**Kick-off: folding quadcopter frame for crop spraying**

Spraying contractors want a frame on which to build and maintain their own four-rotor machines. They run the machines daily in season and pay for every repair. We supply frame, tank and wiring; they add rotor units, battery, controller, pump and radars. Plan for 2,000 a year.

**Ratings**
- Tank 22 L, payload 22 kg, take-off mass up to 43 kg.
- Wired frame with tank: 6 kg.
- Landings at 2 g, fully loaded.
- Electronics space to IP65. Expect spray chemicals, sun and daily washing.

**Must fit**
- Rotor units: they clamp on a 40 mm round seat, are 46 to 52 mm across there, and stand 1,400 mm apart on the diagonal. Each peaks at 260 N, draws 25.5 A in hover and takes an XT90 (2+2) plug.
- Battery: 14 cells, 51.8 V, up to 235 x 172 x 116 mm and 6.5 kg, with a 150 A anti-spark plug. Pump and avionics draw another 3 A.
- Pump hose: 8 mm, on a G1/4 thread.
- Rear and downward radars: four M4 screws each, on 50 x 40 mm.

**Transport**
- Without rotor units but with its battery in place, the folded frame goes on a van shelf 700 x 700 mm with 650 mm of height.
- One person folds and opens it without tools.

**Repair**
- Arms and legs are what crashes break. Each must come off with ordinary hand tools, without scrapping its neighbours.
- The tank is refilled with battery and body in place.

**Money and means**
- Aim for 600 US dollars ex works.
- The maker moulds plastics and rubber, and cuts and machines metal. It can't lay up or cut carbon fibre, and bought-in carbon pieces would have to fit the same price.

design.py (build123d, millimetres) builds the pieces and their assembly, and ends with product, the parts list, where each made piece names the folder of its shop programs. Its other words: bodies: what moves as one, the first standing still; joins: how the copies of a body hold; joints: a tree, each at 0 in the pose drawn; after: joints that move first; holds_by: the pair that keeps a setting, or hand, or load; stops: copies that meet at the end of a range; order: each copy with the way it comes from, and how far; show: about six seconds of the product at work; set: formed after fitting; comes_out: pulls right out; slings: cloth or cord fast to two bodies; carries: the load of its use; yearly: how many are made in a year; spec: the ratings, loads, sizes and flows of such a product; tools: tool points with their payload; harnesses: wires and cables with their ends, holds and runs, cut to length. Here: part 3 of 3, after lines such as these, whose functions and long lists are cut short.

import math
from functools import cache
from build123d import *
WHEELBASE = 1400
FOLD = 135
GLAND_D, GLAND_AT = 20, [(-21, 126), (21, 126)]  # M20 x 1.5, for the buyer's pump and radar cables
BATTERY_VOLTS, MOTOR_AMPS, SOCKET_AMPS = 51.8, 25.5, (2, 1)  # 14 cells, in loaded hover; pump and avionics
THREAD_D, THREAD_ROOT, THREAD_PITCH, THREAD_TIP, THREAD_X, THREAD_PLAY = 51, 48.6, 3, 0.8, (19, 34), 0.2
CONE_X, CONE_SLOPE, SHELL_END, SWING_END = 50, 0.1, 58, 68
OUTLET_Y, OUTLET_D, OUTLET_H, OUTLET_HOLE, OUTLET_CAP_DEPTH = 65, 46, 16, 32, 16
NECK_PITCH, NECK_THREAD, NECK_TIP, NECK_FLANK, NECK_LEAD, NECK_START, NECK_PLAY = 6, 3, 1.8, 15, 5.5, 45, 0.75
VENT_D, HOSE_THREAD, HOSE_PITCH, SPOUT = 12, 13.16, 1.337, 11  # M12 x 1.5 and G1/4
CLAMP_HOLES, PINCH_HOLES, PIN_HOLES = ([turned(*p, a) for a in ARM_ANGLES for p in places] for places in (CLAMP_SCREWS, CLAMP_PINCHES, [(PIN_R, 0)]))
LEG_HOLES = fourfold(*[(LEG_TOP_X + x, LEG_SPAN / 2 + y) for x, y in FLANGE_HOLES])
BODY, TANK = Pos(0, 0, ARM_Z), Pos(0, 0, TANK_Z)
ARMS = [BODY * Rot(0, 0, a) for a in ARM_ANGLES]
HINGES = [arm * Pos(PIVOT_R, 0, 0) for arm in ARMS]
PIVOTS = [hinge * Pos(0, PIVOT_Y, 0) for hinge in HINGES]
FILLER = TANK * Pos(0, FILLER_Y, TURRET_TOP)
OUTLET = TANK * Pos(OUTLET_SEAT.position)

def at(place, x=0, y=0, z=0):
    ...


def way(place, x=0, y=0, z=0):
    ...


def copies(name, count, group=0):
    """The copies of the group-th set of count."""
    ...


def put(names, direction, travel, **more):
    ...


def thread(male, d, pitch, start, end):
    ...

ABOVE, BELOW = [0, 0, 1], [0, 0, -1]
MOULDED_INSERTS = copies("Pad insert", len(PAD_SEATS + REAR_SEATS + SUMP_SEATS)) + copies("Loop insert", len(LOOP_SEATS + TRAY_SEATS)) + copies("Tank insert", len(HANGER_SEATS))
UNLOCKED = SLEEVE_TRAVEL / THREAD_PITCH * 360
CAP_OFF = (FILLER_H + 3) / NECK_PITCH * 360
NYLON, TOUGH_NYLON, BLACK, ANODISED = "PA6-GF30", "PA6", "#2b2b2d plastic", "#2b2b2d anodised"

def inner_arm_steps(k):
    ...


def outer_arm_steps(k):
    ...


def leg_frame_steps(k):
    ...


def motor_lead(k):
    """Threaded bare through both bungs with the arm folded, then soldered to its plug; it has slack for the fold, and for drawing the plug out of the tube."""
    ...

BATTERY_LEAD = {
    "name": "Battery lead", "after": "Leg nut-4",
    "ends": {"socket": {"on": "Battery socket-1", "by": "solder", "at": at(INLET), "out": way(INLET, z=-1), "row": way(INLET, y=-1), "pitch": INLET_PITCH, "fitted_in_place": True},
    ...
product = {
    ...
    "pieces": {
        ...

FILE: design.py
        "Gland nut": {"bought": "gland lock nut M20x1.5", "material": "PA6", "finish": BLACK, "grams": 1.5, "threads": [thread(False, GLAND_D, 1.5, [0, 0, 0], [0, 0, 5])]},
        "Battery socket": {"bought": "anti-spark battery socket, 150 A, with solder cups for AWG4", "material": "PA6", "finish": "#e0a81c plastic", "grams": 18},
        "Motor plug": {"bought": "XT90 (2+2) connector, female, two power and two signal contacts, with solder cups", "material": "PA6", "finish": BLACK, "grams": 7},
        "Vent": {"bought": "breather vent M12x1.5", "material": "PA6", "finish": BLACK, "grams": 2, "threads": [thread(True, VENT_D, 1.5, [0, 0, 0], [0, 0, -9])]},
        "Hose fitting": {"bought": "push-in fitting G1/4 for 8 mm hose, with sealing ring", "material": "acetal (POM)", "finish": "blue plastic", "grams": 5,
                         "threads": [thread(True, HOSE_THREAD, HOSE_PITCH, [0, 0, 0], [0, 0, -9])]},
    },
    "bodies": {
        "frame": ["Body shell-1"],
        # the motor plug lies loose in the tube, held only by its lead
        **{f"arm {k + 1}": [f"Swing hinge-{k + 1}", f"Outer tube-{k + 1}", f"Lead bung-{k + 5}", f"Motor plug-{k + 1}", *copies("Tube rivet", 2, k)] for k in range(4)},
        **{f"sleeve {k + 1}": [f"Lock sleeve-{k + 1}", f"Sleeve O-ring-{k + 1}"] for k in range(4)},
        "cap": ["Filler cap-1", "Filler gasket-1", "Vent-1"],
    },
    "joins": [
        ["Canopy gasket-1", "Body shell-1", "glue"],
        *[[name, "Lower plate-1", "press"] for name in copies("Flange nut", len(LEG_HOLES))],
        *[[f"Root clamp-{n}", f"Inner tube-{n}", "clamp"] for n in range(1, 5)],
        *[[seal, "Body shell-1", "press"] for seal in copies("Root seal", 4)],
        *[[f"Inner tube-{n}", f"Fixed hinge-{n}", "glue"] for n in range(1, 5)],
        *[[bung, tube, "press"] for bung, tube in zip(copies("Lead bung", 8), copies("Inner tube", 4) + copies("Outer tube", 4))],
        *[[f"Outer tube-{n}", f"Swing hinge-{n}", "glue"] for n in range(1, 5)],
        *[[bush, f"Fixed hinge-{k + 1}", "press"] for k in range(4) for bush in copies("Pivot bush", 2, k)],
        *[[f"Leg socket-{n}", f"Leg tube-{n}", "clamp"] for n in range(1, 5)],
        *[[f"{rung}-{k + 1}", leg, "clamp"] for rung in ("Lower rung", "Tank rung") for k in range(2) for leg in copies("Leg tube", 2, k)],
        *[[foot, f"Skid tube-{k + 1}", "press"] for k in range(2) for foot in copies("Skid foot", 2, k)],
        # the knurled inserts in nylon are melted in
        *[[name, f"Fixed hinge-{k + 1}", "press"] for k in range(4) for name in copies("Clip insert", 2, k)],
        ["Holder insert-1", "Socket holder-1", "press"],
        *[[name, f"Tank rung-{k + 1}", "press"] for k in range(2) for name in copies("Rung insert", 2, k)],
        ["Battery socket-1", "Socket holder-1", "glue"],  # potted in epoxy, which also covers its solder cups
        ["Socket holder-1", "Leg tube-1", "clamp"],
        ["Filler gasket-1", "Filler cap-1", "press"],
    ],
    "joints": [
        *[{"name": f"fold {k + 1}", "type": "hinge", "on": "frame", "moves": f"arm {k + 1}", "at": at(pivot), "axis": BELOW, "range": [0, FOLD],
           "after": {f"lock {k + 1}": UNLOCKED}, "holds_by": [f"Pivot bush-{2 * k + 1}", f"Swing hinge-{k + 1}"]} for k, pivot in enumerate(PIVOTS)],
        # the sleeve rides on the arm, but its thread is on the fixed hinge
        # the sleeve leaves its thread after five turns and the cap after two and a half; the rest of the way they slide
        *[{"name": f"lock {k + 1}", "type": "screw", "on": f"arm {k + 1}", "moves": f"sleeve {k + 1}", "at": at(hinge, CONE_X), "axis": way(hinge, x=1),
           "pitch": THREAD_PITCH, "range": [0, UNLOCKED], "comes_out": True} for k, hinge in enumerate(HINGES)],
        {"name": "filler", "type": "screw", "on": "frame", "moves": "cap", "at": at(FILLER), "axis": ABOVE, "pitch": NECK_PITCH, "range": [0, CAP_OFF], "comes_out": True},
    ],
    "stops": [{"joint": f"fold {n}", "at": angle, "between": [f"{piece}-{n}", f"Fixed hinge-{n}"]} for n in range(1, 5) for angle, piece in ((0, "Outer tube"), (FOLD, "Swing hinge"))],
    "slings": [["Cap tether-1", "frame", "cap"]],  # its ring is stretched over the thread and turns on the neck with the cap
    "order": [
        {"put": ["Body shell-1"]}, put(copies("Flange O-ring", len(LEG_HOLES)) + copies("Grommet", 2) + copies("Cable gland", 2), BELOW, 12), put(copies("Gland nut", 2), ABOVE, 65),
        {"group": "lower plate", "steps": [
            {"put": ["Lower plate-1"]}, put(copies("Flange nut", len(LEG_HOLES)), ABOVE, 12), put(copies("Board post", 4) + copies("Root clamp", 4), ABOVE, 12),
            put(copies("Post screw", 4) + copies("Clamp bolt", len(CLAMP_HOLES)), BELOW, 15), put(copies("Clamp pinch screw", 8), ABOVE, 40)]},
        put("@lower plate", ABOVE, 65), put(copies("Leg socket", 4), BELOW, 20),
        put(copies("Flange washer", len(LEG_HOLES)), BELOW, 10), put(copies("Flange bolt", len(LEG_HOLES)), BELOW, 25),
        put("Power board-1", ABOVE, 50), put(copies("Board screw", 4), ABOVE, 50),
        *[put(f"Root seal-{k + 1}", way(arm, x=1), 12) for k, arm in enumerate(ARMS)],
        *[step for k in range(4) for step in inner_arm_steps(k)],
        {"group": "upper plate", "steps": [{"put": ["Upper plate-1"]}, put(copies("Standoff", 12), ABOVE, 12), put(copies("Standoff screw", 12), BELOW, 12)]},
        # the locating screws clock the arms; then the pinch screws are tightened through the plate, and last the plate's own
        put("@upper plate", ABOVE, 20), put(copies("Tube locating screw", 4), ABOVE, 15), put(copies("Clamp bolt", len(CLAMP_HOLES), 1), ABOVE, 15),
        *[step for k in range(4) for step in outer_arm_steps(k)],
        *[step for k in range(2) for step in leg_frame_steps(k)],
        {"group": "outlet", "steps": [{"put": ["Outlet cap-1"]}, put("Hose fitting-1", BELOW, 15), put("Strainer-1", ABOVE, 20), put("Outlet O-ring-1", ABOVE, 40)]},
        {"group": "filler cap", "steps": [{"put": ["Filler cap-1"]}, put("Filler gasket-1", BELOW, 25)]},
        {"group": "tank", "steps": [
            {"put": ["Tank-1", *MOULDED_INSERTS]},  # it comes from the mould with its wall closed over their flanges
            put("Battery plate-1", ABOVE, 30), put(copies("Strap loop", 4), ABOVE, 30), put(copies("Plate screw", 4) + copies("Loop screw", 4), ABOVE, 15),
            put("@outlet", BELOW, 45, lead=NECK_PITCH, at=at(OUTLET)), put("Cap tether-1", ABOVE, 30),
            put("@filler cap", ABOVE, 25, lead=NECK_PITCH, at=at(FILLER)), put("Vent-1", ABOVE, 15)]},
        put("@tank", BELOW, 250), put(copies("Hanger washer", 4), ABOVE, 20), put(copies("Hanger screw", 4), ABOVE, 25),
        put("Equipment deck-1", ABOVE, 15), put(copies("Deck screw", 4), ABOVE, 12),
        put("Canopy gasket-1", ABOVE, 15), put("Canopy-1", ABOVE, 45), put(copies("Sealing washer", 8), ABOVE, 25), put(copies("Canopy screw", 8), ABOVE, 25),
    ],
    # One rail: VBAT, 51.8 V from the buyer's 14-cell pack, 105 A in loaded hover, by the anti-spark socket and the battery lead to pads W1 and W2.
    # Pads W11 to W42: four motor leads, 25.5 A each in hover and good for 50 A without end, to the keyed plugs that the buyer's rotor units take.
    # J2 to J5 take the flight controller's throttle outputs, which go by pads W13 to W43 and a screened pair to the same plugs.
    # The pack brings its own protection; the rotors' branches have no fuse, as an aircraft on three rotors falls.
    # J6: pump, 2 A, fused 5 A. J7: flight controller and radars, 1 A, fused 3 A. Their cables leave by the two glands. Pulling the battery plug is the stop.
    "harnesses": [BATTERY_LEAD, *[motor_lead(k) for k in range(4)]],
    "show": [
        {"move": {f"lock {n}": UNLOCKED for n in range(1, 5)}, "seconds": 1},
        {"move": {f"fold {n}": FOLD for n in range(1, 5)}, "seconds": 1.5},
        {"move": {f"fold {n}": 0 for n in range(1, 5)}, "seconds": 1.5},
        {"move": {f"lock {n}": 0 for n in range(1, 5)}, "seconds": 1},
        {"move": {"filler": CAP_OFF}, "seconds": 0.7},
        {"move": {"filler": 0}, "seconds": 0.7},
    ],
    "carries": [{"on": ["Tank-1"], "newtons": 216}, {"on": ["Battery plate-1"], "newtons": 64}],  # 22 litres; a pack of up to 235 x 172 x 116 with its own straps
    "tools": [{"on": "Tank-1", "at": at(TANK, y=OUTLET_Y), "payload_kg": 22}],
    "spec": {
        "size": [1000, 1000, 600], "grams": 6000, "volts": BATTERY_VOLTS, "ip": 65,
        "loads": [{"on": "Outer tube-1", "newtons": 260, "way": ABOVE, "at": at(ARMS[0], WHEELBASE / 2)}],  # a rotor's peak thrust; the arms are alike
        "mates": [["Outlet cap-1", "G1/4"]],
        "flows": [{"of": "water", "bar": 0.03, "in": at(FILLER), "out": at(OUTLET, z=-SPOUT - 12), "bore": 6}],  # the buyer's pump opens and shuts it
    },
}
